We've got a university lab that studies how people take to an extra limb. They want a robotic sixth finger, strapped to the little-finger edge of the left hand and bent by muscle signals from the forearm. Their controller does the reading. We supply what sits on the hand: about 20 a year, one size, for hands 28 mm thick at that edge. It plugs into their 6 V, 1 A supply through a three-pole servo plug at 2.54 mm pitch, and takes position pulses of 1 to 2 ms at 50 Hz.

Keep the rigid unit under 140 mm long and everything worn on the hand under 55 g. From its root to its tip the finger should reach at least 55 mm, and the tip should turn through 130° or more, closing within 0.7 s when empty. It must hold 100 g at the tip with the finger straight, and keep holding with the motor off. Expect five grips a minute, indoors, against slightly sweaty skin. People will bump it, so plan for a 20 N sideways knock at the fingertip and a 1 m drop. Wearers should feel how far it has bent without looking, and it mustn't nip them. There are sensors taped to the forearm, so it has to go on without pushing the hand through a closed loop.

Aim for 350 euros a unit in parts and labour. We're a small prototype workshop: there's no money for moulds, and one technician builds each unit by hand. The lab will wear out drives before anything else, so a drive must be replaceable without taking the finger apart.

**Design reasoning**

**What the grip asks for**

The hard case is 100 g on a straight finger. That is 0.98 N at the pad, 56 mm ahead of the root joint. It must stay there with the motor off, so the drive has to lock itself. The other cases are a 20 N side knock at the pad and the motor stalling against a fixed object.

The unit is worn, so mass and length matter as much as force. At 20 a year, a mould costing even 4,000 euros would add 200 euros to each of the first year's units, over half the target. Whatever isn't bought must therefore come from printers, a laser, a lathe and a drill press.

**One motor that holds without current**

A small rotary servo could supply the torque, but its gears can be driven backward, so it would draw current for as long as the grip lasts. A tendon only pulls, and its return spring would eat into the grip. I choose a micro linear servo with a lead screw: 20 mm stroke, 15 N working, 18 N peak, 28 mm/s unloaded, about 9 N held without power. It lies along the edge of the hand behind the finger and both pushes and pulls.

The tip has to turn at least 130°. With a single joint on this crank, the rod would point straight at the root pin at about 122° and could turn it no further. So the finger has two joints. A second servo would add 15 g to an estimated 43 g and break the 55 g limit. Instead, a crossed link runs from the base, ahead of the root pin and nearer the finger's back, to the palm side of the middle joint. As the root bends 75°, the link pulls the tip round by another 72°.

**Choosing the lever**

The rod's eye sits 9 mm to the palm side of the root pin. With the finger straight, the pad moves 76.5 mm toward the palm per radian of root motion, so it moves 76.5 / 9 = 8.5 times as far as the rod. The 100 g load then asks 0.98 × 8.5 = 8.3 N of the rod, or about 8.6 N with the finger's own weight.

An 8 mm lever would ask 9.4 N, more than the screw holds. An 11 mm lever would need about 19 mm between the finger's stops, nearly all of the servo's 20 mm. At 9 mm, the working bend uses 14.6 mm and the stops lie 16.8 mm apart. A 10 mm lever would ease the hold to about 7.7 N but make the root deeper; I keep it slim for now, and the thin margin stays open.

Under power, 15 N gives 15 / 8.5 = 1.8 N at the pad. I expect about 1.5 N after friction, to be measured.

**Keeping side load off the rod**

The eye travels on an arc, so the servo must swing by up to 3.5°. Its rear tab turns on a pin in the base, and its case lies free in a tray with 0.4 mm of room each side. The eyes are bored 3.0 mm, which a standard 3 mm dowel fills completely. I turn both eye pins from brass at 2.97 mm.

The front pin also has to come out for service without squeezing the printed lugs. Its shank is 0.1 mm longer than the lugs are wide, and the M2 screw seats on the end of the shank, metal on metal.

**Taking a knock at the root**

A 20 N side knock makes 20 × 56 = 1,120 N mm at the root. The first segment's cheeks are centred 10.3 mm apart, so each puts about 109 N on the 3 mm steel pin. Over a cheek 3.7 mm thick, that is about 10 MPa in the ABS. The base holds the pin on both sides of each cheek, in a central knuckle and two outer lugs.

At the middle joint the same knock gives 530 N mm, or 43 N on each 1.8 mm cheek: about 12 MPa on a 2 mm pin. The base stops the finger 8° past straight and at 81° of bend, so the servo's own end stops are not used.

**Holding on to the hand**

The grip acts about 80 mm ahead of the mount's middle, so it tries to turn the unit with 0.98 × 80 = 78 N mm. A flat plate would resist that only through strap friction. I use a saddle cupped to 16 mm radius, lined with 2 mm of foam, which fits the 28 mm hand.

A 20 mm elastic band goes round the palm and a 10 mm strap round the wrist. Both back eyes have 3.6 mm slots, which pass a 3 mm tail with its patch still on. Band and strap therefore open completely, and nobody pushes a wired forearm through a loop.

**Feeling the bend**

A vibration motor would need power, wires and a signal. A soft pin on the first segment needs none of these. It sits 6 mm from the root axis and strokes the side of the hand by 6 × 1.31 rad = 7.9 mm over the full bend. It is 3 mm silicone cord with 6 mm standing free, so it bends aside at roughly 0.3 N per mm. Its window is flared toward the skin.

**Materials and making**

The base combines tray, saddle, knuckle, hood and strap eyes. It is sintered in PA12, which needs no supports under those overhangs and is tough enough to be a good choice for the drop. Machining it would take far too much labour for the price.

The finger is filament-printed ABS, which is cheap and reams cleanly. The first segment prints on its back, so its layers run along the finger. The fingertip is two halves, each printed with its seam on the bed; this leaves the link's slot open at the seam, where it can be cleaned out before gluing. The link is laser-cut brass, 1.5 mm thick. Printed holes are not accurate enough for hinges, so pivot bores are reamed. The steel hinge pins, screws, cord, band and strap are bought.

**The lead**

The servo's three-core lead leaves through the back of the tray and is tied to a small bridge. The swing draws 2.2 mm of it inward, so it arches loosely before the tie. The slot in the tray passes the plug.

**Building it and changing the drive**

The link and its pin go into the knuckle first, then the first segment, root pin and touch pin. The fingertip halves are dowelled, glued and reamed together before being pinned on. The servo follows, tipped 15° to pass under the hood. Foam, label, band and strap come last.

To change a servo, the technician removes two screws, the two eye pins and the lead tie. The finger stays together. The lab's controller must then learn both finger stops again and keep its pulse limits about 1 mm inside them.

**Check against the brief**

- Length under 140 mm: met, about 122 mm.
- Mass under 55 g: met on an estimate of 43 g; to be weighed.
- Reach of 55 mm: met, 62.5 mm from root pin to tip.
- Tip turn of 130°: met, 75 + 72 = 147°.
- Closing in 0.7 s: met, 14.6 / 28 = 0.52 s unloaded.
- Holding 100 g, motor off: to be tested. About 8.6 N against 9 N is the thinnest margin here. If the rod creeps, the lever must grow to 10 mm.
- Five grips a minute: met unloaded, to be timed under load. Unloaded travel takes 5.2 s, and up to 1 s of stall in each grip adds 5 s, against the 12 s a minute that the servo's 20% duty allows. The controller must cut a stalled motor within that 1 s.
- Side knock: joint pressures of 10 and 12 MPa are low against about 30 MPa for printed ABS. How band and strap hold 20 × 80 = 1,600 N mm has to be worked out; the whole finger is to be tested.
- 1 m drop: to be tested.
- Feeling the bend without a nip: to be tested on wearers.
- Slightly sweaty skin: not shown. The blackened steel screws and finger pins must change to stainless, and the unsealed servo needs a sweat test.
- Fit to a 28 mm hand, and fitting without a closed loop: met.
- Supply and plug: met, 0.55 A of the 1 A at stall from 6 V, with the specified plug and pulses.
- Drive replaceable alone: met.
- 350 euros: not costed; parts, printing and the technician's hours must be priced before release. One servo, mould-free pieces and standard pins serve it.

Some points are unsettled. No clutch protects the drive: a push of about 9 / 8.5 = 1.1 N on the pad drives the unpowered rod back until a stop takes over. The servo's maker must say whether the screw stands this; if not, a clutch must be added. Servo backlash of about 0.25 mm becomes 2.1 mm at the pad, and hinge clearances add 1.8 mm to it; the lab has to be asked whether that much play suits its study. The plastic is its own bearing, and nothing is sealed, so this stays an indoor device.

design.py (build123d, millimetres) builds the pieces and their assembly, and ends with product, the parts list, where each made piece names the folder of its shop programs. Its other words: bodies: what moves as one, the first standing still; joins: how the copies of a body hold; joints: a tree, each at 0 in the pose drawn; stops: copies that meet at the end of a range; loops: pins that close a linkage; cables: drawn only; order: each copy with the way it comes from, and how far; show: about six seconds of the product at work; stands: false if it is held, hung or bolted down; in_place: wound, tied or threaded where it sits; yearly: how many are made in a year; spec: the ratings, loads, sizes and flows of such a product; turn: leaves its place by turning; drives: what moves each axis; tools: tool points with their payload; tolerances: datums, sizes and fits that matter, by piece. Part 1 of 2:

FILE: design.py
"""Wearable robotic sixth finger, left hand: one linear servo bends a two-joint finger through a crossed link."""
import math

from build123d import *


# The unit's frame: x outward from the hand, y toward the back of the hand, z along the servo's rod.
# Zero lies in the rod's eye, with the finger straight.
WORN = Pos(0, 0, 90) * Rot(0, 36.5, 0) * Rot(0, 0, -30)
SIDE, FRONT = Plane.YZ, Plane.XZ

# Pivots (y, z); all are parallel to x
ROD_EYE = (0, 0)
TAIL = (0, -59)  # the servo's rear eye
ROOT = (9, -8)
MIDDLE = (7, 21.5)
ANCHOR = (10.8, -2.7)  # the link's pin in the base, above the tray's walls
CRANK = (1.6, 23.3)  # the link's pin in the fingertip
TOUCH = (4.8, -12.3)  # the touch pin; it strokes 8 of skin

# Drawing the rod in by 14.6 bends the root joint by 75 degrees and the middle joint by 72, in 0.5 s unloaded.
# The pad moves 8.5 times as far as the rod when straight, and 6.3 times when bent: after friction, 15 N give 1.5 and 2.1 N there.
# 0.1 kg on the straight finger asks 8.6 N of the rod, and the servo's screw holds 9 without current.
STROKE_USED, ROOT_BEND, TIP_BEND, SERVO_SWING, LINK_TURN = 14.6, 75, 72, 3.5, 79
ROOT_STOPS = (-8, 81)  # the segment meets the base there, 1.2 and 1 of stroke past the ends, and before it reaches the servo
SERVO_LIFT, LIFT_AT = 15, (-5, -57)  # the servo is tipped so far, about this place, to come out from under the hood

# Fits: what turns on a pin is reamed FREE over it. A pin that is shut in slides into seats reamed SLIP over; the others are pressed in.
# With the rod held, these leave 1.8 of play at the pad of the straight finger, and 1.2 when it is bent.
PIN, ROOT_PIN = 2, 3
SLIP, FREE, PRESS, SIDE_PLAY = 0.01, 0.03, 0.02, 0.3
PIN_ACCESS = 0.4  # over the pin, where it only passes
PUSH_HOLE = 1.2  # a wire pushes the dowel out through it
SCREW, SCREW_PITCH, SCREW_L = 2, 0.4, 5
DRILL_POINT, BLIND_ROOM = 118, 0.3
LEAD_IN, CUT_CORNER = 0.3, 0.5

# Linear servo, Actuonix PQ12-R: case 36.5 x 21.5 x 15, eyes 3, stroke 20
CASE_X, CASE_BACK, CASE_Z = (-13, 8.5), 8, (-55.5, -19)
CASE_SHOULDERS = (-3, -1.2)  # y, inner and outer
CASE_CORNER, CASE_EDGE = 2.4, 0.7
CASE_BIG_CORNER = 6
HUMP_R, HUMP_Y = 5.8, -1.2
CASE_SCREW_AT, CASE_SCREW_SEAT, CASE_SCREW_D, CASE_SCREW_H = (2.2, -47.3), -5, 2.8, 1
CASE_SEAMS, CASE_SEAM = [(-0.8, -7), (-11.4, -2.9)], 0.4
EYE_R, EYE_BORE, TAB_W, HEAD_W = 2.75, 3, 4, 6
ROD_D, ROD_PLAY, STROKE, STROKE_OUT = 4.4, 0.1, 20, 17
NUT_D, NUT_Z = 6, (-33, -25)

# Base: tray
CASE_ROOM, POCKET_LEAN = 0.4, 1  # the floor falls away by this angle, for the servo's swing when the finger is on its stop
TRAY_INNER = -15.2
TRAY_OUTER, TRAY_TAPER = 12.2, 1.6  # x at z = 0, degrees
TRAY_Z, TRAY_STEPS = (-68, -2), 22
TRAY_FLAT, TRAY_FLAT_RISE = (1.8, 3.2), (-68, -14)  # y where the outer wall rounds off; z between which that rises
TRAY_BACK, TRAY_RISE = (10.4, 17.8), (-34, -8)  # likewise for the back
TRAY_CORNER, TRAY_CROWN_X = 2, 2.5
TRAY_FRONT = [(-8.3, -65, 2), (-2.5, -52.9, 12), (12.5, -55, 0.3), (13, 0, 0.3), (-16, 0, 0.3), (-15.5, -54, 0.3)]  # (x, z, radius)
HEELS, HEEL_R = [(-64.9, 18), (-66.7, 42)], 9  # z and slant of the two roundings from the wrist end to the back
STOP_Y, STOP_Z, STOP_W, STOP_RAMP = 13.9, -4, 10.4, 50  # the lip that stops the finger from bending backward
STOP_SIDE = [(15.1, -5, 0.8), (15.2, -2.8, 0.8), (STOP_Y + 0.6, -2.5, 0.5), (STOP_Y + 0.45, STOP_Z - 0.7, 0.5)]  # (y, z, radius)
OUTER_RIM = [(-0.8, -15), (0.3, -10.8), (3, -7), (7.2, STOP_Z)]  # (y, z)
INNER_RIM = [(-3.8, -16.5), (-0.3, -11.8), (4.3, -6.8), (8.6, -3.7), (12.5, -2.9)]
RIM_AT_WRIST, RIM_EDGE = -4.6, 0.7
POCKET_END, CLEVIS_FACE, CLEVIS_LEAD = -56, -3.5, 0.5
CLEVIS_TOP = [(-2, -55), (-2, -63), (2.6, -61.7), (8.9, -56.6), (8.9, -55)]  # (x, z) inside the rim
TAIL_PIN_X, TAIL_PIN_L = -5.5, 10
ROOT_PIN_X, ROOT_PIN_L, ROOT_LUG_R = -10.6, 20, 2.9
KEEPER_L, KEEPER_SEAT, KEEPER_PLAY, KEEPER_SPOT_H = 8, 7.2, 0.2, 5  # a screw stands across the way out of each of these two pins
KEEPER_RISE, KEEPER_SLANT, KEEPER_DEPTHS = 0.6, -25, (11, 8.6)  # off the root pin's axis; degrees at the tail
KEEPER_PILOT, KEEPER_BOSS_W = 1.6, 4.4
KNUCKLE_W = 6
KNUCKLE_SIDE = [(*ROOT, 3.6), (10.4, -14.1, 3.9), (14, -3.9, 0.9), (*ANCHOR, 2.6)]  # (y, z, radius)
ROOM_X, ROOM_Z, ROOM_R = 5.8, -17.6, 3.5  # for the root of the finger
WINDOW_W, WINDOW_EDGE, WINDOW_ENDS = 4.4, 0.5, (-2, 86)  # for the touch pin; its ends in degrees of the root joint

# Base: saddle with the band's two eyes; the band and its closure
SADDLE = Pos(-16.4, 3, -32) * Rot(0, 6.5, 0) * Rot(-10, 0, 0)
SADDLE_T, SADDLE_L, SADDLE_EDGE = 3, 28.5, 1
WING_R, PALM_WING = 38, -22.3  # the palm wing's curve, and degrees round it
WING_HEEL, WING_HEEL_R = 9, 10  # where it turns into the back wing
HAND_R, LIP_R = 16, 1.2  # with its pad, the cup fits the edge of a hand 28 thick
LIP, BACK_WING = -38, 70  # degrees round the hand's edge
BAND_W, BAND_T, BAND_SLOT = 20, 1, (21.5, 1.6)
BACK_SLOT = 3.6  # both back eyes pass a tail with its patch, 3 thick, so band and strap open right up
RIBS, RIB_PITCH, RIB_W, RIB_H = 13, 1.5, 0.9, 0.3
BAND_FRONT = (190, 53, 14)  # heading, straight length, radius that follows
BAND_BACK, BAND_HEM = (184, 30, 25), 16
BAND_BACK_BAR_D = 4  # it takes twice the pull
PATCH, PATCH_FROM = (21, 18, 2), 8
PAD_ARC, PAD_L, PAD_T = (-36, 46), 26, 2

# Base: hood with the wrist strap's two eyes; the strap
WRIST = Pos(-1.6, -7.5, -62) * Rot(0, -18, 0) * Rot(21, 0, 0)
HOOD_RIM = [(0, -3.3, 0), (-3.5, 17, 3.5), (-9.6, 23.9, 0)]  # (x, z, radius)
HOOD_PLATE = [(0, 10.5), (0, 17.5), (-1.5, 19.8), (-9.4, 23.8), (-9.6, 19), (-11, 10.5)]
RIM_W, RIM_H, HOOD_T, HOOD_WALL = 1.6, 1.2, 2.2, 17
STRAP_W, STRAP_T, STRAP_Z, STRAP_SLOT = 9.6, 1, 4.1, (10.8, 1.5)
STRAP_BAR_D, EYE_POST = 3, 2.1
PALM_BAR, BACK_BAR = (-4.8, 2.6), (-4, 29)
EYE_FEET = [[(-1, 3, 1), (-1, 8, 1), (-4.8, 8, 1.3)], [(-5, 13, 1.5), (3, 13, 1.5)]]  # where the eyes' posts end
STRAP_FRONT = (224, 39, 16)  # heading, straight length, radius that follows
STRAP_BACK, STRAP_TAIL = (200, 24, 25), 21  # the tail ends so far past the bend, 55 from the bar: it closes loops of 140 to 200
STRAP_PATCH, STRAP_PATCH_FROM = (16, 9, 2), 3
STRAP_HEAD, STRAP_HEAD_FROM = (7.5, 15.4), 5.5
STRAP_HEAD_R, STRAP_HEAD_RISE, STRAP_NOTCH = 2.5, 0.6, (1.5, 3.6)
FOLD_R, FOLD_L, FOLD_GAP, BAR_PLAY = 3, 7, 0.02, 0.05

# Serial label on the outer wall, left blank
LABEL = (46, 5.5, 0.2)
LABEL_AT, LABEL_LEAN = (1.4, -33.8), 5.3  # (y, z), degrees

# First segment
SEGMENT_HALF = 7
SEGMENT_ROWS = [(-18, 4.4), (-3, 4.2), (12, 5.2), (27, 5.2)]  # z, radius of the back's corners
SEGMENT_BACK, SEGMENT_WIDEST, SEGMENT_PALM = 13.2, 6.5, (5.4, -4)
ROOT_BOSS_R, TOUCH_BOSS_R, TOUCH_BOSS_X, TOUCH_WEB_X = 4, 2.6, -12, -6.8
TOUCH_WEB_TOP = (3.2, -6)
STOP_PAD_SIDE, STOP_PAD_HALF = [(10, -8, 2.8), (SEGMENT_BACK - 0.5, -6.5, 0.5), (SEGMENT_BACK - 0.5, -1.2, 0.5), (9, -3, 1)], 5.4  # (y, z, radius)
SEGMENT_SIDE = [(*ROOT, ROOT_BOSS_R), (13.6, -3, 0.2), (13.6, 21, 0.2), (8.6, 22.5, 3), (7, 22.3, 3.2),
                (-1.2, 10.4, -2), (-1.4, 5, 1.8), (0.3, -1.8, 3), (3, -7.5, 3.5)]  # (y, z, radius)
CHANNEL_W, LUG_TOP = 10.4, 7.3
LUG_LEAD_Y, LUG_LEAD = -3.3, 0.8  # the lead-in for the rod's eye
CHANNEL_FLOOR, CHANNEL_R, BACK_Z = 10.8, 4, (1.6, 22.5)
LINK_RAMP = [(0, BACK_Z[0]), (12.4, BACK_Z[0]), (CHANNEL_FLOOR, 5.5), (0, 5.5)]  # (y, z); the back's edge slants to clear the link of the bent finger
TONGUE_ROOM = 0.8  # under the middle joint's hub
SPOT_X, HEAD_SPOT_D, NUB_SPOT_D = 5.5, 4.4, 6

# Fingertip
TIP_ROWS = [(23, 6.2, 5.6, 5.5), (27, 5.2, 7, 6.7), (31, 3.5, 7.6, 7.1), (35, 1.5, 7.6, 7), (40, -0.6, 7.2, 6.5), (45, -2.2, 6.5, 5.4),
            (49, -2.9, 5.5, 4.4), (52, -3, 4, 3.1), (53.8, -3, 2.3, 1.8), (54.5, -3, 0.8, 0.6)]  # z, y of the middle, half width, half depth
TIP_HEEL = [(-4, 22), (7, 30.3), (14, 30.3)]  # (y, z) of its lower edge
HUB_R, CRANK_R, TONGUE_TOP = 3, 2.5, [(6.4, 30.5, 2), (1.6, 30.5, 1.5)]
SEAM = 0.25
RIDGES, RIDGE_PITCH, RIDGE_W, RIDGE_H = 11, 1.5, 0.9, 0.4  # across each flank; they run out toward pad and back
RIDGES_AT, RIDGE_LEAN = (0.2, 38), 20  # (y, z) of the middle one; degrees
FINGER_PAD = (-7.2, 48)  # (y, z) where it presses
DOWELS, DOWEL_L, DOWEL_DEPTH = [(2.2, 32), (-2.2, 44)], 6, 3.8

# Small pieces of the linkage
LINK_T, LINK_W, LINK_EYE_R, LINK_NECK_R, LINK_PLAY = 1.5, 2.4, 2.5, 3, 0.25
LINK_IN_BASE, LINK_IN_TIP = (-50, 53), (92, 164)  # degrees from the link's heading that its eyes' slots are open
LINK_LEAD_IN = 0.15
NUB_D, NUB_L, NUB_EDGE = 5.6, 6.3, 0.8
NUB_END_PLAY, NUB_TIP_EDGE, NUB_THREAD_L, NUB_DRILL_L = 0.1, 0.15, 6, 7.5  # of its shank
SOCKET_AF, SOCKET_L, SOCKET_PILOT = 2.5, 2.5, (2.55, 3.3)  # for a hexagon key, in the nub's end
MIDDLE_PIN_L, CRANK_PIN_L = 2 * SEGMENT_HALF, 8
TOUCH_D, TOUCH_HOLE, TOUCH_L, TOUCH_SEAT_X = 3, 2.6, 12, -6  # the hole grips the thinnest cord of its tolerance class

# Lead
WIRE_D, LEAD_BEND = 1.1, 4
LEAD_AT = (-9.5, -22.5)  # (x, z) on the case's back
LEAD_SLACK = 1.5  # how high it arches over the tie: the servo's swing draws 2.2 of it into the tray
LEAD_SLOT, LEAD_SLOT_AT = (5, 8.6), (-8.2, -24)  # the plug passes through it
TIE_X, TIE_BAR_Y, TIE_BAR_T, TIE_FOOT_Y = 1.2, 15.5, 1.6, 10
TIE_W, TIE_T, TIE_PLAY, TIE_HEAD = 2.5, 0.8, 0.1, (4, 3, 4)
SLEEVE_AT, SLEEVE_LEAN = (7.1, 18.5, -25), -2
SLEEVE, SLEEVE_L = (4.1, 2.4), 13.8
LEAD_HANG = [(20, -0.8, 15, [-0.25, 0, -1]), (34, -7.5, 70, [-0.55, 0, -1]), (50, -14, 90, [-0.4, 0, -1])]  # drop, sideways, twist, direction
PLUG, PLUG_PITCH, PLUG_SOCKET, PLUG_KEY = (14, 7.8, 2.7), 2.54, 1, 0.7  # radio-control servo plug
PLUG_AT = (-27, 8, 0)

# What follows from them
POCKET_X = (CASE_X[0] - CASE_ROOM, CASE_X[1] + CASE_ROOM)
LUG_GAP, TONGUE_W, LINK_SLOT = HEAD_W + 2 * SIDE_PLAY, CHANNEL_W - 2 * SIDE_PLAY, LINK_T + 2 * LINK_PLAY
EYE_PIN = EYE_BORE - FREE  # both of the servo's eyes turn on pins that are turned to this size
NUB_SHANK_L = 2 * SPOT_X + NUB_END_PLAY
HAND, PAD_ANGLE = (-HAND_R, 0), PAD_ARC[1] - PAD_ARC[0]
BAND_BARS = [(r * math.cos(math.radians(a)) - centre, r * math.sin(math.radians(a)))
             for centre, r, a in ((WING_R, WING_R + SADDLE_T / 2, PALM_WING), (HAND_R, HAND_R + BAND_BACK_BAR_D / 2 + BAR_PLAY, BACK_WING))]
LEAD_Y = TIE_BAR_Y + TIE_BAR_T + WIRE_D / 2
LINK_L, LINK_HEADING = math.dist(ANCHOR, CRANK), math.degrees(math.atan2(CRANK[1] - ANCHOR[1], CRANK[0] - ANCHOR[0]))
QUARTER = 0.55  # of its tangents, a curve's handles make a quarter ellipse
FAR = 40  # past everything
ON_BASE, UNDER = (Align.CENTER, Align.CENTER, Align.MIN), (Align.CENTER, Align.CENTER, Align.MAX)


def along(start, heading, ahead, left=0):
    """The point that lies ahead of start on a heading, and to the left of it."""
    c, s = math.cos(math.radians(heading)), math.sin(math.radians(heading))
    return start[0] + ahead * c - left * s, start[1] + ahead * s + left * c


def run_heading(a, b):
    """The heading of a belt from one wheel (x, y, radius) to the next; a negative radius turns right."""
    return math.degrees(math.atan2(b[1] - a[1], b[0] - a[0]) - math.asin((b[2] - a[2]) / math.dist(a[:2], b[:2])))


def wrap(wheels, grow=0, closed=False):
    """Tangents and arcs round wheels, as a belt lies."""
    runs = []
    for a, b in zip(wheels, wheels[1:] + wheels[:closed]):
        heading = run_heading(a, b)
        runs.append(Edge.make_line(along(a, heading, 0, -a[2] - grow), along(b, heading, 0, -b[2] - grow)))
    return runs + [Edge.make_tangent_arc(a @ 1, a % 1, b @ 0) for a, b in zip(runs, runs[1:] + runs[:closed])]


def outline(wheels):
    """The face inside a closed belt."""
    return Face(Wire(wrap(wheels, closed=True)))


def ribbon(wheels, thickness):
    """A strip of one thickness, seen on edge, from the first wheel round the others to the last."""
    right, left, last = wrap(wheels, thickness / 2), wrap(wheels, -thickness / 2), len(wheels) - 2
    return Face(Wire([*right, *left, Edge.make_line(right[0] @ 0, left[0] @ 0), Edge.make_line(right[last] @ 1, left[last] @ 1)]))


def hitch(bar, heading, side, bar_d, thickness, gap=FOLD_GAP):
    """Wheels that take a strap round a bar and lay it back beside its own outer layer, on the left (1) or right (-1)."""
    r = (bar_d + thickness) / 2
    return [(*bar, side * r), (*along(bar, heading, FOLD_L, side * (r - thickness - gap - FOLD_R)), -side * FOLD_R)]


def backward(wheels):
    return [(x, y, -radius) for x, y, radius in reversed(wheels)]


def swung(point, degrees):
    """Where a point of the first segment lies when the finger is bent."""
    return along(ROOT, degrees, point[0] - ROOT[0], point[1] - ROOT[1])


def touch_arc(start, end):
    """The way of the touch pin between two angles of the root joint."""
    return Edge.make_three_point_arc(*[swung(TOUCH, a) for a in (start, (start + end) / 2, end)])


def keeper(x, at, heading):
    """The seat of a screw that crosses a dowel's bore just behind the dowel's end; z points out of the base."""
    return Pos(x - KEEPER_PLAY - SCREW / 2, *along(at, heading, KEEPER_SEAT)) * Rot(heading - 90, 0, 0)


def keepers():
    return [keeper(ROOT_PIN_X, (ROOT[0], ROOT[1] + KEEPER_RISE), 0), keeper(TAIL_PIN_X, TAIL, KEEPER_SLANT)]


def wall_x(z):
    return TRAY_OUTER + z * math.tan(math.radians(TRAY_TAPER))


def drill(at, diameter, x0, x1, blind=False, lead_in=0):
    """A hole along x from x0 to x1; a blind one ends in the drill's point."""
    r, way = diameter / 2, math.copysign(1, x1 - x0)
    point = way * r / math.tan(math.radians(DRILL_POINT / 2)) * blind
    mouth = [(x0 + way * lead_in, r), (x0, r + lead_in)] if lead_in else [(x0, r)]
    half = Face(Wire.make_polygon([(x0, 0), (x1 + point, 0), (x1, r), *mouth]))
    revolve(Pos(0, *at) * half, Axis((0, *at), (1, 0, 0)), mode=Mode.SUBTRACT)


def make_drilling(diameter, depth):
    """What a drill takes out below z = 0, with its point."""
    with BuildPart() as drilling:
        Cylinder(diameter / 2, depth, align=UNDER)
        with Locations((0, 0, -depth)):
            Cone(0, diameter / 2, diameter / 2 / math.tan(math.radians(DRILL_POINT / 2)), align=UNDER)
    return drilling.part


def make_tongue(wheels, width):
    """The inner half of a hinge, with a lead-in for the fork on both flanks."""
    with BuildPart() as tongue:
        with BuildSketch(SIDE):
            add(outline(wheels))
        extrude(amount=width / 2, both=True)
        chamfer(tongue.faces().filter_by(Axis.X).edges(), LEAD_IN)
    return tongue.part


def eased(z, values, heights):
    """Runs smoothly from the first value to the second between two heights."""
    t = min(max((z - heights[0]) / (heights[1] - heights[0]), 0), 1)
    return values[0] + (values[1] - values[0]) * t * t * (3 - 2 * t)


def tray_section(z):
    x, front, flat_to, back = wall_x(z), RIM_AT_WRIST - 1, eased(z, TRAY_FLAT, TRAY_FLAT_RISE), eased(z, TRAY_BACK, TRAY_RISE)
    with BuildSketch(Plane.XY.offset(z)) as section:
        with BuildLine():
            FilletPolyline((TRAY_CROWN_X, back), (TRAY_INNER, back), (TRAY_INNER, front), radius=TRAY_CORNER)
            Polyline((TRAY_INNER, front), (x, front), (x, flat_to))
            Bezier((x, flat_to), (x, flat_to + QUARTER * (back - flat_to)), (TRAY_CROWN_X + QUARTER * (x - TRAY_CROWN_X), back), (TRAY_CROWN_X, back))
        make_face()
    return section.sketch


def above_rim(rim, x):
    """All that lies on the palm side of a wall's rim, which runs straight from the wrist and curves back to the knuckle."""
    bottom = TRAY_Z[0] - 1
    with BuildSketch(SIDE.offset(x)) as view:
        with BuildLine():
            Spline(*rim)
            Polyline(rim[-1], (FAR, rim[-1][1]), (FAR, FAR), (-FAR, FAR), (-FAR, bottom), (RIM_AT_WRIST, bottom), rim[0])
        make_face()
    return view.sketch


def link_room(eye, headings):
    """What one of the link's eyes needs to go in and to turn."""
    r = LINK_EYE_R + LINK_PLAY
    return outline([(*eye, r), *[(*along(eye, LINK_HEADING + heading, LINK_L / 2), r) for heading in headings]])


def make_tray():
    """The shell of the base, before it is hollowed."""
    with BuildPart() as tray:
        # Outer body, cut to its wrist end and to the rims of its two walls
        loft([tray_section(TRAY_Z[0] + k * (TRAY_Z[1] - TRAY_Z[0]) / TRAY_STEPS) for k in range(TRAY_STEPS + 1)])
        with BuildSketch(FRONT):
            add(outline(TRAY_FRONT))
        extrude(amount=FAR, both=True, mode=Mode.INTERSECT)
        for z, slant in HEELS:
            with BuildSketch(Plane(Pos(0, TRAY_BACK[0], z) * Rot(0, -slant, 0) * SIDE.location)):
                with Locations((CASE_ROOM - HEEL_R, HEEL_R)):
                    Rectangle(FAR, FAR, align=(Align.MIN, Align.MAX))
                    Circle(HEEL_R, mode=Mode.SUBTRACT)
            extrude(amount=FAR, both=True, mode=Mode.SUBTRACT)
        extrude(above_rim(OUTER_RIM, POCKET_X[0]), FAR, mode=Mode.SUBTRACT)
        extrude(above_rim(INNER_RIM, POCKET_X[0]), -FAR, mode=Mode.SUBTRACT)
        # The inner wall's rim is rounded toward the skin
        fillet(tray.edges().filter_by(lambda e: abs(e.center().X - TRAY_INNER) < 0.01 and e.center().Z > INNER_RIM[0][1] and e.center().Y < STOP_Y), RIM_EDGE)
        # Faces of the clevis, sunk inside the end wall
        with BuildSketch(FRONT.offset(-CLEVIS_FACE)):
            Polygon(*CLEVIS_TOP, align=None)
        extrude(amount=FAR, mode=Mode.SUBTRACT)
    return tray.part


def make_stop():
    """A lip on the tray's back wall; its ends run out in ramps, so that a knock finds no notch."""
    with BuildPart() as stop:
        with BuildSketch(SIDE):
            add(outline(STOP_SIDE))
        extrude(amount=FAR, both=True)
        with BuildSketch(FRONT):
            height = TRAY_Z[1] - STOP_Z + LEAD_IN
            with Locations((0, STOP_Z - LEAD_IN)):
                Trapezoid(STOP_W + 2 * height / math.tan(math.radians(STOP_RAMP)), 2 * height, STOP_RAMP, align=(Align.CENTER, Align.MIN))
        extrude(amount=-FAR, mode=Mode.INTERSECT)
    return stop.part


def make_saddle():
    """Cups the edge of the hand, so that the finger's push can't slew it; the round ends of its wings become the bars of the band's eyes."""
    wing = (-WING_R, 0)
    with BuildPart() as saddle:
        with BuildSketch():
            add(outline([(*BAND_BARS[0], SADDLE_T / 2), (*wing, WING_R + SADDLE_T - BAR_PLAY),
                         (*along(wing, WING_HEEL, WING_R + SADDLE_T - WING_HEEL_R), WING_HEEL_R), (*BAND_BARS[1], BAND_BACK_BAR_D / 2),
                         (*HAND, -HAND_R), (*along(HAND, LIP, HAND_R + LIP_R + BAR_PLAY), LIP_R)]))
        extrude(amount=SADDLE_L / 2, both=True)
        fillet(saddle.faces().filter_by(Plane.XY).edges(), SADDLE_EDGE)
    return SADDLE * saddle.part


def make_hood():
    """The plate over the servo's corner, and its rim."""
    with BuildPart() as hood:
        with BuildSketch(FRONT.offset(-RIM_H)):
            Polygon(*HOOD_PLATE, align=None)
        extrude(amount=-HOOD_T)
        with BuildSketch(FRONT):
            add(ribbon(HOOD_RIM, RIM_W))
        extrude(amount=-RIM_H - HOOD_T)
        with BuildSketch(Plane.XY.offset(STRAP_Z)):
            with Locations(PALM_BAR):
                Circle(STRAP_BAR_D / 2 - BAR_PLAY)
        extrude(amount=STRAP_SLOT[0] / 2 + EYE_POST / 2, both=True)
    return WRIST * hood.part


def make_base():
    with BuildPart() as base:
        add(make_tray())
        # Wall under the hood, and the posts of the wrist strap's eyes
        with BuildSketch(Plane(WRIST * FRONT.location).offset(-RIM_H - HOOD_T / 2)):
            Polygon(*HOOD_PLATE, align=None)
        extrude(amount=HOOD_WALL, dir=(0, 1, 0))
        for bar, foot in zip((PALM_BAR, BACK_BAR), EYE_FEET):
            with BuildSketch(Plane(WRIST).offset(STRAP_Z)):
                add(outline([(*bar, STRAP_BAR_D / 2 + BAR_PLAY), *foot]))
            extrude(amount=STRAP_SLOT[0] / 2 + EYE_POST, both=True)
        with BuildSketch(Plane(WRIST).offset(STRAP_Z)):
            r = STRAP_BAR_D / 2 + STRAP_SLOT[1]
            for way in ((-FAR, 0), (0, -FAR)):
                SlotCenterPoint(Vector(PALM_BAR) + Vector(way) / 2, PALM_BAR, 2 * r)
        extrude(amount=STRAP_SLOT[0] / 2, both=True, mode=Mode.SUBTRACT)
        # The hand's edge, and the saddle that lies on it
        with BuildSketch(Plane(SADDLE)):
            with Locations((-WING_R, 0)):
                Circle(WING_R + SADDLE_T / 2)
        extrude(amount=SADDLE_EDGE / 2 - SADDLE_L / 2, mode=Mode.SUBTRACT)
        add(make_saddle())

        # Pocket for the servo, open to the palm but for the hood
        with BuildSketch(Plane.XY.offset(POCKET_END)) as pocket:
            with Locations((POCKET_X[0], CASE_BACK + CASE_ROOM)):
                Rectangle(POCKET_X[1] - POCKET_X[0], FAR, align=(Align.MIN, Align.MAX))
            for side, radius in ((0, CASE_CORNER), (-1, CASE_BIG_CORNER)):
                fillet(pocket.vertices().group_by(Axis.X)[side].sort_by(Axis.Y)[-1], radius + CASE_ROOM)
        extrude(amount=-POCKET_END, dir=(0, *along((0, 0), 90 - POCKET_LEAN, 1)), mode=Mode.SUBTRACT)

        # Clevis for the servo's tab
        with BuildSketch(SIDE):
            r = EYE_R + CASE_ROOM
            add(outline([(*TAIL, r), (TAIL[0], POCKET_END, r), (TAIL[0] - r, POCKET_END, r), (TAIL[0] - r, TAIL[1], r)]))
        extrude(amount=TAB_W / 2 + SIDE_PLAY, both=True, mode=Mode.SUBTRACT)
        with BuildSketch(FRONT):
            with Locations((0, POCKET_END)):
                Trapezoid(TAB_W + 2 * (SIDE_PLAY + CLEVIS_LEAD), CLEVIS_LEAD, 45, rotation=180, align=(Align.CENTER, Align.MIN))
        extrude(amount=EYE_R + CASE_ROOM, both=True, mode=Mode.SUBTRACT)

        # Hood, relieved for the hump as the servo swings
        add(make_hood())
        with BuildSketch(Plane(Pos(0, *TAIL) * Rot(SERVO_SWING, 0, 0)).offset(POCKET_END - TAIL[1])):
            with Locations((0, HUMP_Y)):
                Circle(HUMP_R + CASE_ROOM)
        extrude(amount=CASE_Z[1] - CASE_Z[0], mode=Mode.SUBTRACT)

        # Room for the root of the finger, and the lip that stops it when straight
        with BuildSketch(SIDE.offset(POCKET_X[0])) as room:
            with Locations((STOP_Y, ROOM_Z)):
                Rectangle(STOP_Y, FAR, align=(Align.MAX, Align.MIN))
            fillet(room.vertices().group_by(Axis.X)[-1].sort_by(Axis.Y)[0], ROOM_R)
        extrude(amount=ROOM_X - POCKET_X[0], mode=Mode.SUBTRACT)
        with BuildSketch(SIDE):
            r = ROOT_BOSS_R + CASE_ROOM
            add(outline([(*ROOT, r), (ROOT[0], 0, r), (0, 0, r), (0, ROOM_Z + r, r), (ROOT[0] - 1, ROOM_Z + r, r)]))
        extrude(amount=SEGMENT_HALF + SIDE_PLAY, mode=Mode.SUBTRACT)
        add(make_stop())
        # Seat in the back wall, where the touch pin's boss and its web stop the bent finger
        with BuildSketch(SIDE.offset(POCKET_X[0])):
            SlotArc(touch_arc(0, ROOT_BEND), 2 * (TOUCH_BOSS_R + SIDE_PLAY))
            add(outline([(*place, TOUCH_BOSS_R) for place in (ROOT, swung(TOUCH, ROOT_BEND), swung(TOUCH, ROOT_STOPS[1]))]))
        extrude(amount=-KNUCKLE_W / 2 - POCKET_X[0], mode=Mode.SUBTRACT)

        # The knuckle and two lugs that carry the root pin, and the slot for the link
        add(make_tongue(KNUCKLE_SIDE, KNUCKLE_W))
        with BuildSketch(SIDE.offset(POCKET_X[0])):
            with Locations(ROOT):
                Circle(ROOT_LUG_R)
            with Locations((ROOT[0], ROOT[1] + KEEPER_RISE)):
                Rectangle(STOP_Y - ROOT[0], KEEPER_BOSS_W, align=(Align.MIN, Align.CENTER))
        extrude(amount=-SEGMENT_HALF - SIDE_PLAY - POCKET_X[0])
        with BuildSketch(SIDE.offset(SEGMENT_HALF + SIDE_PLAY)):
            with Locations(ROOT):
                Circle(ROOT_LUG_R)
        extrude(amount=POCKET_X[1] - SEGMENT_HALF - SIDE_PLAY)
        with BuildSketch(SIDE):
            add(link_room(ANCHOR, LINK_IN_BASE))
            with Locations(ANCHOR):
                Rectangle(LINK_L, LINK_W + 2 * LINK_PLAY, rotation=LINK_HEADING + LINK_TURN + ROOT_STOPS[1] - ROOT_BEND, align=(Align.MIN, Align.CENTER))
        extrude(amount=LINK_SLOT / 2, both=True, mode=Mode.SUBTRACT)

        # Bores: the anchor pin's from the outer side, the root and tail pins' from the hand's side; the keepers' pilot holes
        drill(ANCHOR, PIN - PRESS, KNUCKLE_W / 2, -KNUCKLE_W / 2, lead_in=LEAD_IN)
        for pivot, diameter, x, length in ((ROOT, ROOT_PIN, ROOT_PIN_X, ROOT_PIN_L), (TAIL, EYE_PIN, TAIL_PIN_X, TAIL_PIN_L)):
            drill(pivot, round(diameter + PIN_ACCESS, 1), -FAR, x)
            drill(pivot, diameter + SLIP, x, x + length + BLIND_ROOM, blind=True, lead_in=(PIN_ACCESS - SLIP) / 2)
            drill(pivot, PUSH_HOLE, x, FAR)
        for x in (-KNUCKLE_W / 2, SEGMENT_HALF + SIDE_PLAY):
            drill(ROOT, ROOT_PIN + SLIP, x, x + 1, lead_in=LEAD_IN)
        for place, depth in zip(keepers(), KEEPER_DEPTHS):
            with Locations(place):
                Cylinder(HEAD_SPOT_D / 2, KEEPER_SPOT_H, align=ON_BASE, mode=Mode.SUBTRACT)
                Cylinder(KEEPER_PILOT / 2, depth, align=UNDER, mode=Mode.SUBTRACT)

        # Window through which the touch pin strokes the hand, flared toward the skin
        with BuildSketch(SIDE.offset(POCKET_X[0])):
            SlotArc(touch_arc(*WINDOW_ENDS), WINDOW_W)
        extrude(amount=TRAY_INNER - POCKET_X[0], mode=Mode.SUBTRACT)
        for x, flare in ((TRAY_INNER + WINDOW_EDGE, 0), (TRAY_INNER, WINDOW_EDGE)):
            with BuildSketch(SIDE.offset(x)):
                SlotArc(touch_arc(*WINDOW_ENDS), WINDOW_W + 2 * flare)
        loft(mode=Mode.SUBTRACT)

        # Slots that leave a round bar in each eye
        for frame, bar, bar_d, (length, width) in ((SADDLE, BAND_BARS[0], SADDLE_T, BAND_SLOT), (SADDLE, BAND_BARS[1], BAND_BACK_BAR_D, (BAND_SLOT[0], BACK_SLOT)),
                                                   (WRIST * Pos(0, 0, STRAP_Z), BACK_BAR, STRAP_BAR_D, (STRAP_SLOT[0], BACK_SLOT))):
            with BuildSketch(Plane(frame)):
                with Locations(bar):
                    Circle(bar_d / 2 + width)
                    Circle(bar_d / 2 - BAR_PLAY, mode=Mode.SUBTRACT)
            extrude(amount=length / 2, both=True, mode=Mode.SUBTRACT)

        # The lead's way out, and the bridge that it is tied to
        with BuildSketch(FRONT.offset(-CASE_BACK)):
            with Locations(LEAD_SLOT_AT):
                RectangleRounded(*LEAD_SLOT, WIRE_D)
        extrude(amount=-FAR, mode=Mode.SUBTRACT)
        with BuildSketch(Plane.XY.offset(LEAD_AT[1])):
            with Locations((TIE_X, TIE_BAR_Y + TIE_BAR_T)):
                Rectangle(TIE_W + 2 * (SIDE_PLAY + TIE_BAR_T), TIE_BAR_Y + TIE_BAR_T - TIE_FOOT_Y, align=(Align.CENTER, Align.MAX))
            with Locations((TIE_X, TIE_BAR_Y)):
                Rectangle(TIE_W + 2 * SIDE_PLAY, TIE_BAR_Y, align=(Align.CENTER, Align.MAX), mode=Mode.SUBTRACT)
        extrude(amount=1.5 * WIRE_D, both=True)
    return base.part


def segment_section(z, corner):
    half = SEGMENT_HALF
    with BuildSketch(Plane.XY.offset(z)) as section:
        with BuildLine():
            FilletPolyline((half, SEGMENT_WIDEST), (half, SEGMENT_BACK), (-half, SEGMENT_BACK), (-half, SEGMENT_WIDEST), radius=corner)
            for side in (1, -1):
                TangentArc((side * half, SEGMENT_WIDEST), (side * SEGMENT_PALM[0], SEGMENT_PALM[1]), tangent=(0, -1))
            Line(SEGMENT_PALM, (-SEGMENT_PALM[0], SEGMENT_PALM[1]))
        make_face()
    return section.sketch


def make_first_segment():
    """A round-backed channel, with two lugs for the rod's eye."""
    with BuildPart() as segment:
        loft([segment_section(*row) for row in SEGMENT_ROWS])
        with BuildSketch(SIDE):
            add(outline(SEGMENT_SIDE))
        extrude(amount=FAR, both=True, mode=Mode.INTERSECT)
        # Flat pads that meet the base's lip
        with BuildSketch(SIDE):
            add(outline(STOP_PAD_SIDE))
        extrude(amount=STOP_PAD_HALF, both=True)
        # Boss for the touch pin, on a web from the root; they also stop the bent finger
        with BuildSketch(SIDE):
            add(outline([(*place, TOUCH_BOSS_R) for place in (TOUCH, ROOT, TOUCH_WEB_TOP)]))
        extrude(amount=TOUCH_WEB_X)
        with BuildSketch(SIDE):
            with Locations(TOUCH):
                Circle(TOUCH_BOSS_R)
        extrude(amount=TOUCH_BOSS_X)

        # Channel, open to the palm: narrow between the lugs, wide above them
        for width, start, radius in ((LUG_GAP, -FAR, CHANNEL_R / 2), (CHANNEL_W, LUG_TOP, CHANNEL_R)):
            with BuildSketch(Plane.XY.offset(start)):
                with Locations((0, CHANNEL_FLOOR)):
                    RectangleRounded(width, FAR, radius, align=(Align.CENTER, Align.MAX))
            extrude(amount=2 * FAR, mode=Mode.SUBTRACT)
        with BuildSketch():
            with Locations((0, LUG_LEAD_Y)):
                Trapezoid(LUG_GAP + 2 * LUG_LEAD, LUG_LEAD, 45, align=(Align.CENTER, Align.MIN))
        extrude(amount=LUG_TOP, both=True, mode=Mode.SUBTRACT)
        # Forks for the knuckle and for the fingertip, and room for its tongue
        for width, start, way in zip((LUG_GAP, CHANNEL_W), BACK_Z, (-1, 1)):
            with BuildSketch(Plane.XY.offset(start)):
                Rectangle(width, FAR)
            extrude(amount=way * FAR, mode=Mode.SUBTRACT)
        with BuildSketch(SIDE):
            Polygon(*LINK_RAMP, align=None)
        extrude(amount=LUG_GAP / 2, both=True, mode=Mode.SUBTRACT)
        with BuildSketch(SIDE):
            SlotCenterPoint((MIDDLE[0], MIDDLE[1] + HUB_R), (MIDDLE[0], MIDDLE[1] - TONGUE_ROOM), 2 * (HUB_R + SIDE_PLAY))
        extrude(amount=CHANNEL_W / 2, both=True, mode=Mode.SUBTRACT)

        for pivot, pin, side in ((ROOT, ROOT_PIN, -1), (MIDDLE, PIN, 1)):
            drill(pivot, pin + FREE, side * (SEGMENT_HALF + FREE), -side * FAR, lead_in=LEAD_IN)
        drill(ROD_EYE, EYE_PIN + SLIP, -SPOT_X, FAR, lead_in=LEAD_IN)
        drill(ROD_EYE, HEAD_SPOT_D, SPOT_X, FAR)
        drill(ROD_EYE, NUB_SPOT_D, -SPOT_X, -FAR)
        drill(TOUCH, TOUCH_HOLE, TOUCH_BOSS_X, TOUCH_SEAT_X, blind=True, lead_in=LEAD_IN)
    return segment.part


def tip_section(z, y, half_width, half_depth):
    """Half an ellipse, with a small bevel at the seam."""
    bevel = min(SEAM, half_depth / 4)
    reach = math.degrees(math.acos(bevel / half_width))
    with BuildSketch(Plane.XY.offset(z)) as section:
        with BuildLine():
            arc = EllipticalCenterArc((0, y), half_width, half_depth, start_angle=-reach, arc_size=2 * reach)
            palm, back = arc.vertices().sort_by(Axis.Y)
            Polyline(back, (0, back.Y - bevel), (0, palm.Y + bevel), palm)
        make_face()
    return section.sketch


def make_ridges():
    """Slices of a body that is wider and shallower than the fingertip, so they stand out of its flank only."""
    with BuildPart() as ridges:
        loft([tip_section(z, y, half_width + RIDGE_H, half_depth - RIDGE_H) for z, y, half_width, half_depth in TIP_ROWS[:-2]])
        with BuildSketch(SIDE.offset(TONGUE_W / 4)):
            with Locations(Location(RIDGES_AT, RIDGE_LEAN)), GridLocations(0, RIDGE_PITCH, 1, RIDGES):
                Rectangle(FAR, RIDGE_W)
        extrude(amount=FAR, mode=Mode.INTERSECT)
    return ridges.part


def make_fingertip_outer_half():
    """Half of the rounded tip and of its tongue, with half of the slot for the link."""
    with BuildPart() as half:
        loft([tip_section(*row) for row in TIP_ROWS])
        add(make_ridges())
        with BuildSketch(SIDE):
            Polygon(*TIP_HEEL, (TIP_HEEL[-1][0], 0), (TIP_HEEL[0][0], 0), align=None)
        extrude(amount=FAR, both=True, mode=Mode.SUBTRACT)
        add(split(make_tongue([(*MIDDLE, HUB_R), *TONGUE_TOP, (*CRANK, CRANK_R)], TONGUE_W), SIDE, mode=Mode.PRIVATE))
        with BuildSketch(SIDE):
            add(link_room(CRANK, LINK_IN_TIP))
            with Locations(CRANK):
                Rectangle(LINK_L, LINK_W + 4 * LINK_PLAY, rotation=LINK_HEADING + 180, align=(Align.MIN, Align.CENTER))
        extrude(amount=LINK_SLOT / 2, both=True, mode=Mode.SUBTRACT)
        for pivot in (MIDDLE, CRANK):
            drill(pivot, PIN - PRESS, TONGUE_W / 2, 0, lead_in=LEAD_IN)
        for place in DOWELS:
            drill(place, PIN + FREE, 0, DOWEL_DEPTH, blind=True, lead_in=LEAD_IN)
    return half.part


def make_fingertip_inner_half():
    with BuildPart() as half:
        add(mirror(make_fingertip_outer_half(), SIDE, mode=Mode.PRIVATE))
    return half.part


def make_coupling_link():
    with BuildPart() as link:
        with BuildSketch() as blank:
            Rectangle(LINK_L, LINK_W)
            with GridLocations(LINK_L, 0, 2, 1):
                Circle(LINK_EYE_R)
            fillet(blank.vertices().filter_by(lambda v: abs(abs(v.Y) - LINK_W / 2) < 0.01), LINK_NECK_R)
        extrude(amount=LINK_T)
        with Locations((0, 0, LINK_T)), GridLocations(LINK_L, 0, 2, 1):
            CounterSinkHole((PIN + FREE) / 2, (PIN + FREE) / 2 + LINK_LEAD_IN, counter_sink_angle=90)
    return link.part


def make_root_nub():
    """The head of the cross-head's pin. Its shank lies in both lugs, and the rod's eye turns on it; the screw seats on the shank's end, and clamps no plastic."""
    pilot_d, pilot_l = SOCKET_PILOT
    with BuildPart() as nub:
        Cylinder(NUB_D / 2, NUB_L, align=ON_BASE)
        fillet(nub.edges().sort_by(Axis.Z)[-1], NUB_EDGE)
        Cylinder(EYE_PIN / 2, NUB_SHANK_L, align=UNDER)
        chamfer(nub.edges().sort_by(Axis.Z)[0], NUB_TIP_EDGE)
        # Thread M2 in the shank
        with Locations(Plane(origin=(0, 0, -NUB_SHANK_L), z_dir=(0, 0, -1))):
            Cylinder(SCREW / 2, NUB_THREAD_L, align=UNDER, mode=Mode.SUBTRACT)
            add(make_drilling(SCREW - SCREW_PITCH, NUB_DRILL_L), mode=Mode.SUBTRACT)
        # Socket for the key that holds it against the screw
        with Locations((0, 0, NUB_L)):
            add(make_drilling(pilot_d, pilot_l), mode=Mode.SUBTRACT)
        with BuildSketch(Plane.XY.offset(NUB_L)):
            RegularPolygon(SOCKET_AF / 2, 6, major_radius=False)
        extrude(amount=-SOCKET_L, mode=Mode.SUBTRACT)
    return nub.part


def make_tail_pin():
    return make_dowel(EYE_PIN, TAIL_PIN_L)


def make_touch_pin():
    """Rides on the first segment and strokes the side of the palm, so that the wearer feels the finger move.
    It is soft: it bends aside at 0.3 N a mm, so it can't nip the skin against its window."""
    with BuildPart() as pin:
        Cylinder(TOUCH_D / 2, TOUCH_L, align=ON_BASE)
    return pin.part


def make_skin_pad():
    with BuildPart() as pad:
        with BuildSketch():
            with Locations(HAND):
                Circle(HAND_R)
                Circle(HAND_R - PAD_T, mode=Mode.SUBTRACT)
            Polygon(HAND, *[along(HAND, a, 2 * HAND_R) for a in PAD_ARC], align=None, mode=Mode.INTERSECT)
        extrude(amount=PAD_L / 2, both=True)
    return pad.part


def make_label():
    with BuildPart() as label:
        with BuildSketch():
            RectangleRounded(*LABEL[:2], CUT_CORNER)
        extrude(amount=LABEL[2])
    return label.part


def make_patch(size=PATCH):
    with BuildPart() as patch:
        with BuildSketch():
            RectangleRounded(*size[:2], 4 * CUT_CORNER)
        extrude(amount=size[2])
    return patch.part


def make_strap_patch():
    return make_patch(STRAP_PATCH)


def make_palm_band():
    """Stretched as worn. Hemmed round the palm bar; at the back it passes the other bar and closes by its two patches."""
    r, back_r, (palm, back) = (SADDLE_T + BAND_T) / 2, (BAND_BACK_BAR_D + BAND_T) / 2, BAND_BARS
    hem = backward(hitch(palm, BAND_FRONT[0], 1, SADDLE_T, BAND_T))
    wheels = [(*along(palm, BAND_FRONT[0], BAND_HEM, r - BAND_T - FOLD_GAP), 0), *hem,
              (*along(palm, *BAND_FRONT[:2], r - BAND_FRONT[2]), -BAND_FRONT[2]),
              (*along(back, *BAND_BACK[:2], back_r + BAND_BACK[2]), -BAND_BACK[2]),
              (*back, back_r), (*along(back, *BAND_BACK[:2], -back_r), 0)]
    with BuildPart() as band:
        extrude(ribbon(wheels, BAND_T - 2 * RIB_H), BAND_W / 2, both=True)
        rib = extrude(ribbon(wheels, BAND_T), RIB_W / 2, both=True, mode=Mode.PRIVATE)
        with Locations(*[(0, 0, (k - (RIBS - 1) / 2) * RIB_PITCH) for k in range(RIBS)]):
            add(rib)
    return band.part


def wrist_bends():
    """The two wheels that the strap lies on, at the back and the front of the wrist."""
    r = (STRAP_BAR_D - STRAP_T) / 2
    return [(*along(BACK_BAR, *STRAP_BACK[:2], STRAP_BACK[2] - r + STRAP_PATCH[2]), STRAP_BACK[2]),
            (*along(PALM_BAR, *STRAP_FRONT[:2], r - FOLD_GAP - STRAP_FRONT[2]), STRAP_FRONT[2])]


def on_tail(ahead, over):
    """A place past the bend at the back of the wrist, so far over the middle of the strap; x runs along the strap."""
    back, front = wrist_bends()
    heading = run_heading(back, front)
    return Location(along(back, heading, ahead, -back[2] - over), heading)


def make_wrist_strap():
    """Hooks outward. Hitched to the palm bar by its head; it folds round the back bar, and a loop patch on its tail grips the hooks."""
    r, over, (back, front) = (STRAP_BAR_D + STRAP_T) / 2, STRAP_T + STRAP_PATCH[2], wrist_bends()
    end = on_tail(STRAP_TAIL, over).position
    wheels = [(*along(PALM_BAR, STRAP_FRONT[0], STRAP_HEAD_FROM + STRAP_HEAD[0] / 2, r), 0), *hitch(PALM_BAR, STRAP_FRONT[0], 1, STRAP_BAR_D, STRAP_T),
              *backward([*hitch(BACK_BAR, STRAP_BACK[0], -1, STRAP_BAR_D, STRAP_T, STRAP_PATCH[2]), back, front]), (*back[:2], back[2] + over), (end.X, end.Y, 0)]
    with BuildPart() as strap:
        extrude(ribbon(wheels, STRAP_T), STRAP_W / 2, both=True)
        # The head, with round shoulders and a notch between them
        with BuildSketch(Plane(Pos(*along(PALM_BAR, STRAP_FRONT[0], STRAP_HEAD_FROM, r)) * Rot(90, 0, 0) * Rot(0, STRAP_FRONT[0], 0)).offset(STRAP_T / 2)) as head:
            Rectangle(*STRAP_HEAD, align=(Align.MIN, Align.CENTER))
            fillet(head.vertices().group_by(Axis.X)[0], STRAP_HEAD_R)
            fillet(head.vertices().group_by(Axis.X)[-1], CUT_CORNER)
            Ellipse(STRAP_NOTCH[0], STRAP_NOTCH[1] / 2, mode=Mode.SUBTRACT)
        extrude(amount=-STRAP_T - STRAP_HEAD_RISE)
    return strap.part


def make_servo_case():
    with BuildPart() as case:
        with BuildSketch(Plane.XY.offset(CASE_Z[0])) as section:
            (x0, x1), (inner, outer) = CASE_X, CASE_SHOULDERS
            Polygon((x0, inner), (0, inner), (0, outer), (x1, outer), (x1, CASE_BACK), (x0, CASE_BACK), align=None)
            left, _, right = section.vertices().group_by(Axis.X)
            fillet([*left, right.sort_by(Axis.Y)[0]], CASE_CORNER)
            fillet(section.vertices().group_by(Axis.X)[-1].sort_by(Axis.Y)[-1], CASE_BIG_CORNER)
            with Locations((0, HUMP_Y)):
                Circle(HUMP_R)
        extrude(amount=CASE_Z[1] - CASE_Z[0])
        for end in (0, -1):
            fillet(case.faces().sort_by(Axis.Z)[end].edges(), CASE_EDGE)
        with BuildSketch(SIDE):
            with Locations(TAIL):
                Circle(EYE_R)
                Rectangle(2 * EYE_R, CASE_Z[0] - TAIL[1], align=(Align.CENTER, Align.MIN))
                Circle(EYE_BORE / 2, mode=Mode.SUBTRACT)
        extrude(amount=TAB_W / 2, both=True)
        # The rod's bore, and the chamber that limits the stroke
        with Locations((0, 0, NUT_Z[0] - STROKE_OUT)):
            Cylinder((NUT_D + ROD_PLAY) / 2, NUT_Z[1] - NUT_Z[0] + STROKE, align=ON_BASE, mode=Mode.SUBTRACT)
            Cylinder((ROD_D + ROD_PLAY) / 2, FAR, align=ON_BASE, mode=Mode.SUBTRACT)
        # Seams of the case's halves, and its screw in a seat
        with BuildSketch(Plane.XY.offset(CASE_Z[0])):
            with Locations(*CASE_SEAMS):
                Rectangle(CASE_SEAM, CASE_SEAM, rotation=45)
        extrude(amount=FAR, mode=Mode.SUBTRACT)
        with BuildSketch(FRONT.offset(-CASE_SCREW_SEAT)):
            with Locations(CASE_SCREW_AT):
                Circle(CASE_SCREW_D / 2 + SIDE_PLAY)
        extrude(amount=HUMP_R, mode=Mode.SUBTRACT)
        with BuildSketch(FRONT.offset(-CASE_SCREW_SEAT)):
            with Locations(CASE_SCREW_AT):
                Circle(CASE_SCREW_D / 2)
                for turn in (0, 90):
                    Rectangle(CASE_SCREW_D * 0.6, CASE_SEAM, rotation=turn, mode=Mode.SUBTRACT)
        extrude(amount=CASE_SCREW_H)
    return case.part


def make_servo_rod():
    with BuildPart() as rod:
        with Locations((0, 0, NUT_Z[0])):
            Cylinder(ROD_D / 2, -NUT_Z[0], align=ON_BASE)
            Cylinder(NUT_D / 2, NUT_Z[1] - NUT_Z[0], align=ON_BASE)
        Cylinder(EYE_R, HEAD_W, rotation=(0, 90, 0))
        chamfer(rod.faces().filter_by(Axis.X).edges(), LEAD_IN)
        drill(ROD_EYE, EYE_BORE, -FAR, FAR)
    return rod.part


def make_dowel(diameter, length):
    with BuildPart() as dowel:
        Cylinder(diameter / 2, length, align=ON_BASE)
        chamfer(dowel.edges().filter_by(GeomType.CIRCLE), diameter / 10)
    return dowel.part


def make_screw(length, head_d, head_h, point):
    """A pan head screw of 2 mm, with its cross recess; the point is (length, diameter at the tip)."""
    recess = (2.1, 0.5, 1.8)
    with BuildPart() as screw:
        Cylinder(head_d / 2, head_h, align=ON_BASE)
        fillet(screw.edges().sort_by(Axis.Z)[-1], head_h * 0.6)
        Cylinder(SCREW / 2, length - point[0], align=UNDER)
        with Locations((0, 0, -length)):
            Cone(point[1] / 2, SCREW / 2, point[0], align=ON_BASE)
        with Locations((0, 0, head_h)), PolarLocations(0, 2, angular_range=180):
            Box(*recess, mode=Mode.SUBTRACT)
    return screw.part


def make_rod_screw():
    """ISO 7045 M2."""
    return make_screw(SCREW_L, 4, 1.6, (0.25, 1.5))


def make_keeper_screw():
    """Forms its own thread in the nylon, which locks it."""
    return make_screw(KEEPER_L, 3.8, 1.65, (1.6, 0.4))


def make_lead_tie():
    """Round the bridge and the three wires; its tail is cut off."""
    width, height = 3 * WIRE_D + TIE_PLAY, TIE_BAR_T + WIRE_D
    with BuildPart() as tie:
        with BuildSketch(SIDE):
            RectangleRounded(height + 2 * TIE_T, width + 2 * TIE_T, TIE_T)
            Rectangle(height, width, mode=Mode.SUBTRACT)
        extrude(amount=TIE_W / 2, both=True)
        with Locations((0, height / 2, 0)):
            Box(*TIE_HEAD, align=(Align.CENTER, Align.MIN, Align.CENTER))
    return tie.part


def make_lead_sleeve():
    with BuildPart() as sleeve:
        with BuildSketch():
            SlotOverall(*SLEEVE)
            SlotOverall(3 * WIRE_D, WIRE_D, mode=Mode.SUBTRACT)
        extrude(amount=SLEEVE_L)
    return sleeve.part


def make_lead_plug():
    """Three sockets at 2.54 pitch; the two bevels key it."""
    with BuildPart() as plug:
        Box(*PLUG, align=(Align.MIN, Align.CENTER, Align.MIN))
        chamfer(plug.edges().filter_by(Axis.X).group_by(Axis.Z)[-1], PLUG_KEY)
        with Locations(Plane(origin=(PLUG[0], 0, PLUG[2] / 2), x_dir=(0, 1, 0), z_dir=(1, 0, 0))), GridLocations(PLUG_PITCH, 0, 3, 1):
            Box(PLUG_SOCKET, PLUG_SOCKET, PLUG[0], mode=Mode.SUBTRACT)
    return plug.part


def worn(*point):
    return list((WORN * Pos(*point)).position)


def aimed(*way, frame=Location()):
    return list((WORN * frame * Pos(*way)).position - (WORN * frame).position)


def on_axis(pivot, x, way=1):
    """Puts a piece's z along a pivot, starting at x."""
    return WORN * Pos(x, *pivot) * Rot(0, 90 * way, 0)

def lead_wire(k, colour):
    """One core of the flat lead: out of the servo's back, over a slack arch, under the tie, through the sleeve and down to the plug."""
    (x, z), step = LEAD_AT, k * WIRE_D
    hanging = [(SLEEVE_PLACE * Pos(-step, 0, s)).position for s in (0, SLEEVE_L)]
    down = list((hanging[1] - hanging[0]).normalized())
    through = [["servo", worn(x, CASE_BACK, z + step), aimed(0, 1, 0)],
               ["base", worn(x, LEAD_Y + LEAD_SLACK - LEAD_BEND, z + step), aimed(0, 1, 0)],
               ["base", worn(x + LEAD_BEND, LEAD_Y + LEAD_SLACK, z + step), ACROSS],
               *[["base", worn(s, LEAD_Y, z + step), ACROSS] for s in (TIE_X - TIE_W / 2, TIE_X + TIE_W / 2)],
               *[["base", list(p), down] for p in hanging]]
    for drop, aside, twist, way in LEAD_HANG:
        through.append(["base", list(Vector(SLEEVE_PLACE.position) + Vector(*along((aside, 0), twist, step), -drop)), way])
    through.append(["base", list((PLUG_PLACE * Pos(0, k * PLUG_PITCH, PLUG[2] / 2)).position), [-1, 0, 0]])
    return {"d": WIRE_D, "finish": f"{colour} plastic", "through": through}


ACROSS = aimed(1, 0, 0)
LINK_PLACE = WORN * SIDE.location * Pos(*along(ANCHOR, LINK_HEADING, LINK_L / 2), -LINK_T / 2) * Rot(0, 0, LINK_HEADING)
LABEL_PLACE = WORN * Pos(wall_x(LABEL_AT[1]), *LABEL_AT) * Rot(0, TRAY_TAPER, 0) * SIDE.location * Rot(0, 0, 90 - LABEL_LEAN)
PATCH_PLACE = WORN * SADDLE * Pos(*along(BAND_BARS[1], BAND_BACK[0], PATCH_FROM + PATCH[0] / 2)) * Rot(90, 0, 0) * Rot(0, BAND_BACK[0], 0)
STRAP_PLACE = WORN * WRIST * Pos(0, 0, STRAP_Z)
STRAP_PATCH_PLACE = STRAP_PLACE * on_tail(STRAP_PATCH_FROM + STRAP_PATCH[0] / 2, STRAP_T / 2) * Rot(90, 0, 0)
SLEEVE_PLACE = Pos(*worn(*SLEEVE_AT)) * Rot(0, 180 + SLEEVE_LEAN, 0)
PLUG_PLACE = Pos(*PLUG_AT) * Rot(0, 0, 180)

if __name__ == "__main__":
    short_pin, keeper_screw, patch = make_dowel(PIN, DOWEL_L), make_keeper_screw(), make_patch()
    assembly = Compound(children=[
        WORN * make_base(),  # Base-1
        WORN * make_servo_case(),  # Servo case-1
        WORN * make_servo_rod(),  # Servo rod-1
        on_axis(TAIL, TAIL_PIN_X) * make_tail_pin(),  # Tail pin-1
        WORN * make_first_segment(),  # First segment-1
        WORN * make_fingertip_outer_half(),  # Fingertip outer half-1
        WORN * make_fingertip_inner_half(),  # Fingertip inner half-1
        LINK_PLACE * make_coupling_link(),  # Coupling link-1
        on_axis(ROOT, ROOT_PIN_X) * make_dowel(ROOT_PIN, ROOT_PIN_L),  # Root pin-1
        *[WORN * place * keeper_screw for place in keepers()],  # Keeper screw
        on_axis(MIDDLE, -SEGMENT_HALF) * make_dowel(PIN, MIDDLE_PIN_L),  # Middle pin-1
        on_axis(ANCHOR, -DOWEL_L / 2) * short_pin,  # Anchor pin-1
        on_axis(CRANK, TONGUE_W / 2, -1) * make_dowel(PIN, CRANK_PIN_L),  # Crank pin-1
        *[on_axis(place, -DOWEL_L / 2) * short_pin for place in DOWELS],  # Tip dowel
        on_axis(ROD_EYE, NUB_SHANK_L - SPOT_X) * make_rod_screw(),  # Rod screw-1
        on_axis(ROD_EYE, -SPOT_X, -1) * make_root_nub(),  # Root nub-1
        on_axis(TOUCH, TOUCH_SEAT_X, -1) * make_touch_pin(),  # Touch pin-1
        WORN * SADDLE * make_skin_pad(),  # Skin pad-1
        LABEL_PLACE * make_label(),  # Label-1
        WORN * SADDLE * make_palm_band(),  # Palm band-1
        PATCH_PLACE * patch,  # Hook patch-1
        PATCH_PLACE * Pos(0, 0, -PATCH[2]) * patch,  # Loop patch-1
        STRAP_PLACE * make_wrist_strap(),  # Wrist strap-1
        STRAP_PATCH_PLACE * make_strap_patch(),  # Strap patch-1
        WORN * Pos(TIE_X, TIE_BAR_Y + (TIE_BAR_T + WIRE_D) / 2, LEAD_AT[1]) * make_lead_tie(),  # Lead tie-1
        SLEEVE_PLACE * make_lead_sleeve(),  # Lead sleeve-1
        PLUG_PLACE * make_lead_plug(),  # Lead plug-1
    ])

SERVO = "Actuonix PQ12-30-6-R linear servo actuator, 6 V 0.55 A, 20 mm stroke, 18 N, with potentiometer and driver board"
product = {
    "name": "Wearable robotic sixth finger",
    "yearly": 20,
    "pieces": {
        "Base": {"folder": "base", "material": "PA12", "finish": "black plastic"},
        "First segment": {"folder": "first_segment", "material": "ABS", "finish": "black plastic"},
        "Fingertip outer half": {"folder": "fingertip_outer_half", "material": "ABS", "finish": "black plastic"},
        "Fingertip inner half": {"folder": "fingertip_inner_half", "material": "ABS", "finish": "black plastic"},
        "Coupling link": {"folder": "coupling_link", "material": "brass C260", "finish": "blackened brass"},
        "Root nub": {"folder": "root_nub", "material": "brass C360", "finish": "blackened brass"},
        "Tail pin": {"folder": "tail_pin", "material": "brass C360", "finish": "brass"},
        "Skin pad": {"folder": "skin_pad", "material": "foam", "finish": "black rubber"},
        "Label": {"folder": "label", "material": "PET", "finish": "white plastic"},
        "Hook patch": {"folder": "patch", "material": "fabric", "finish": "black fabric"},
        "Loop patch": {"folder": "patch", "material": "fabric", "finish": "black fabric"},
        "Strap patch": {"folder": "strap_patch", "material": "fabric", "finish": "black fabric"},
        "Servo case": {"bought": SERVO, "finish": "black plastic", "material": "PBT-GF30", "grams": 13.5},
        "Servo rod": {"bought": SERVO, "finish": "black plastic", "material": "acetal (POM)", "grams": 1.5},
        "Root pin": {"bought": "ISO2338 3x20", "finish": "stainless steel"},
        "Anchor pin": {"bought": "ISO2338 2x6", "finish": "stainless steel"},
        "Tip dowel": {"bought": "ISO2338 2x6", "finish": "stainless steel"},
        "Middle pin": {"bought": "ISO2338 2x14", "finish": "blackened steel"},
        "Crank pin": {"bought": "ISO2338 2x8", "finish": "blackened steel"},
        "Touch pin": {"bought": "silicone cord 3, ISO 3302-1 class E1, 70 Shore A, skin grade, cut to 12", "finish": "black rubber", "material": "silicone", "grams": 0.1},
        "Rod screw": {"bought": "ISO7045 M2x5", "finish": "blackened steel"},  # with a dry nylon locking patch, in brass: a liquid lock would crack the ABS
        "Keeper screw": {"bought": "TAPPING 2x8", "finish": "blackened steel"},
        "Palm band": {"bought": "ribbed elastic webbing 20 x 1, by the metre", "finish": "black fabric", "material": "fabric", "grams": 2.5},
        "Wrist strap": {"bought": "hook-and-loop cable tie 10 x 250 with slotted head, cut to 230", "finish": "#4a4b4e fabric", "material": "fabric", "grams": 1},
        "Lead tie": {"bought": "nylon cable tie 2.5 x 100", "finish": "black plastic", "material": "PA6", "grams": 0.1},  # PA66
        "Lead sleeve": {"bought": "heat-shrink sleeve 4.8, 2:1", "finish": "black rubber", "material": "rubber", "grams": 0.1},
        "Lead plug": {"bought": "keyed servo plug, 3 poles at 2.54, 3 A", "finish": "black plastic", "material": "PA6", "grams": 0.4},
    },
    "bodies": {
        "base": ["Base-1"],
        "servo": ["Servo case-1"],
        "rod": ["Servo rod-1"],
        "first segment": ["First segment-1", "Rod screw-1", "Root nub-1", "Touch pin-1"],
        "fingertip": ["Fingertip outer half-1", "Fingertip inner half-1", "Tip dowel-1", "Tip dowel-2", "Middle pin-1", "Crank pin-1"],
        "link": ["Coupling link-1"],
    },
    "joins": [
        ["Fingertip inner half-1", "Fingertip outer half-1", "glue"],
        *[[f"Tip dowel-{k}", f"Fingertip {side} half-1", "glue"] for k in (1, 2) for side in ("outer", "inner")],
        *[[pin, f"Fingertip {side} half-1", "press"] for pin in ("Middle pin-1", "Crank pin-1") for side in ("outer", "inner")],
        ["Anchor pin-1", "Base-1", "press"], ["Touch pin-1", "First segment-1", "press"],
        ["Skin pad-1", "Base-1", "glue"], ["Label-1", "Base-1", "glue"],
        ["Palm band-1", "Base-1", "sew"],  # it is sewn to itself, round the base's bar
        ["Wrist strap-1", "Base-1", "tie"], ["Lead tie-1", "Base-1", "tie"],
        ["Hook patch-1", "Palm band-1", "sew"], ["Loop patch-1", "Palm band-1", "sew"], ["Strap patch-1", "Wrist strap-1", "sew"],
    ],
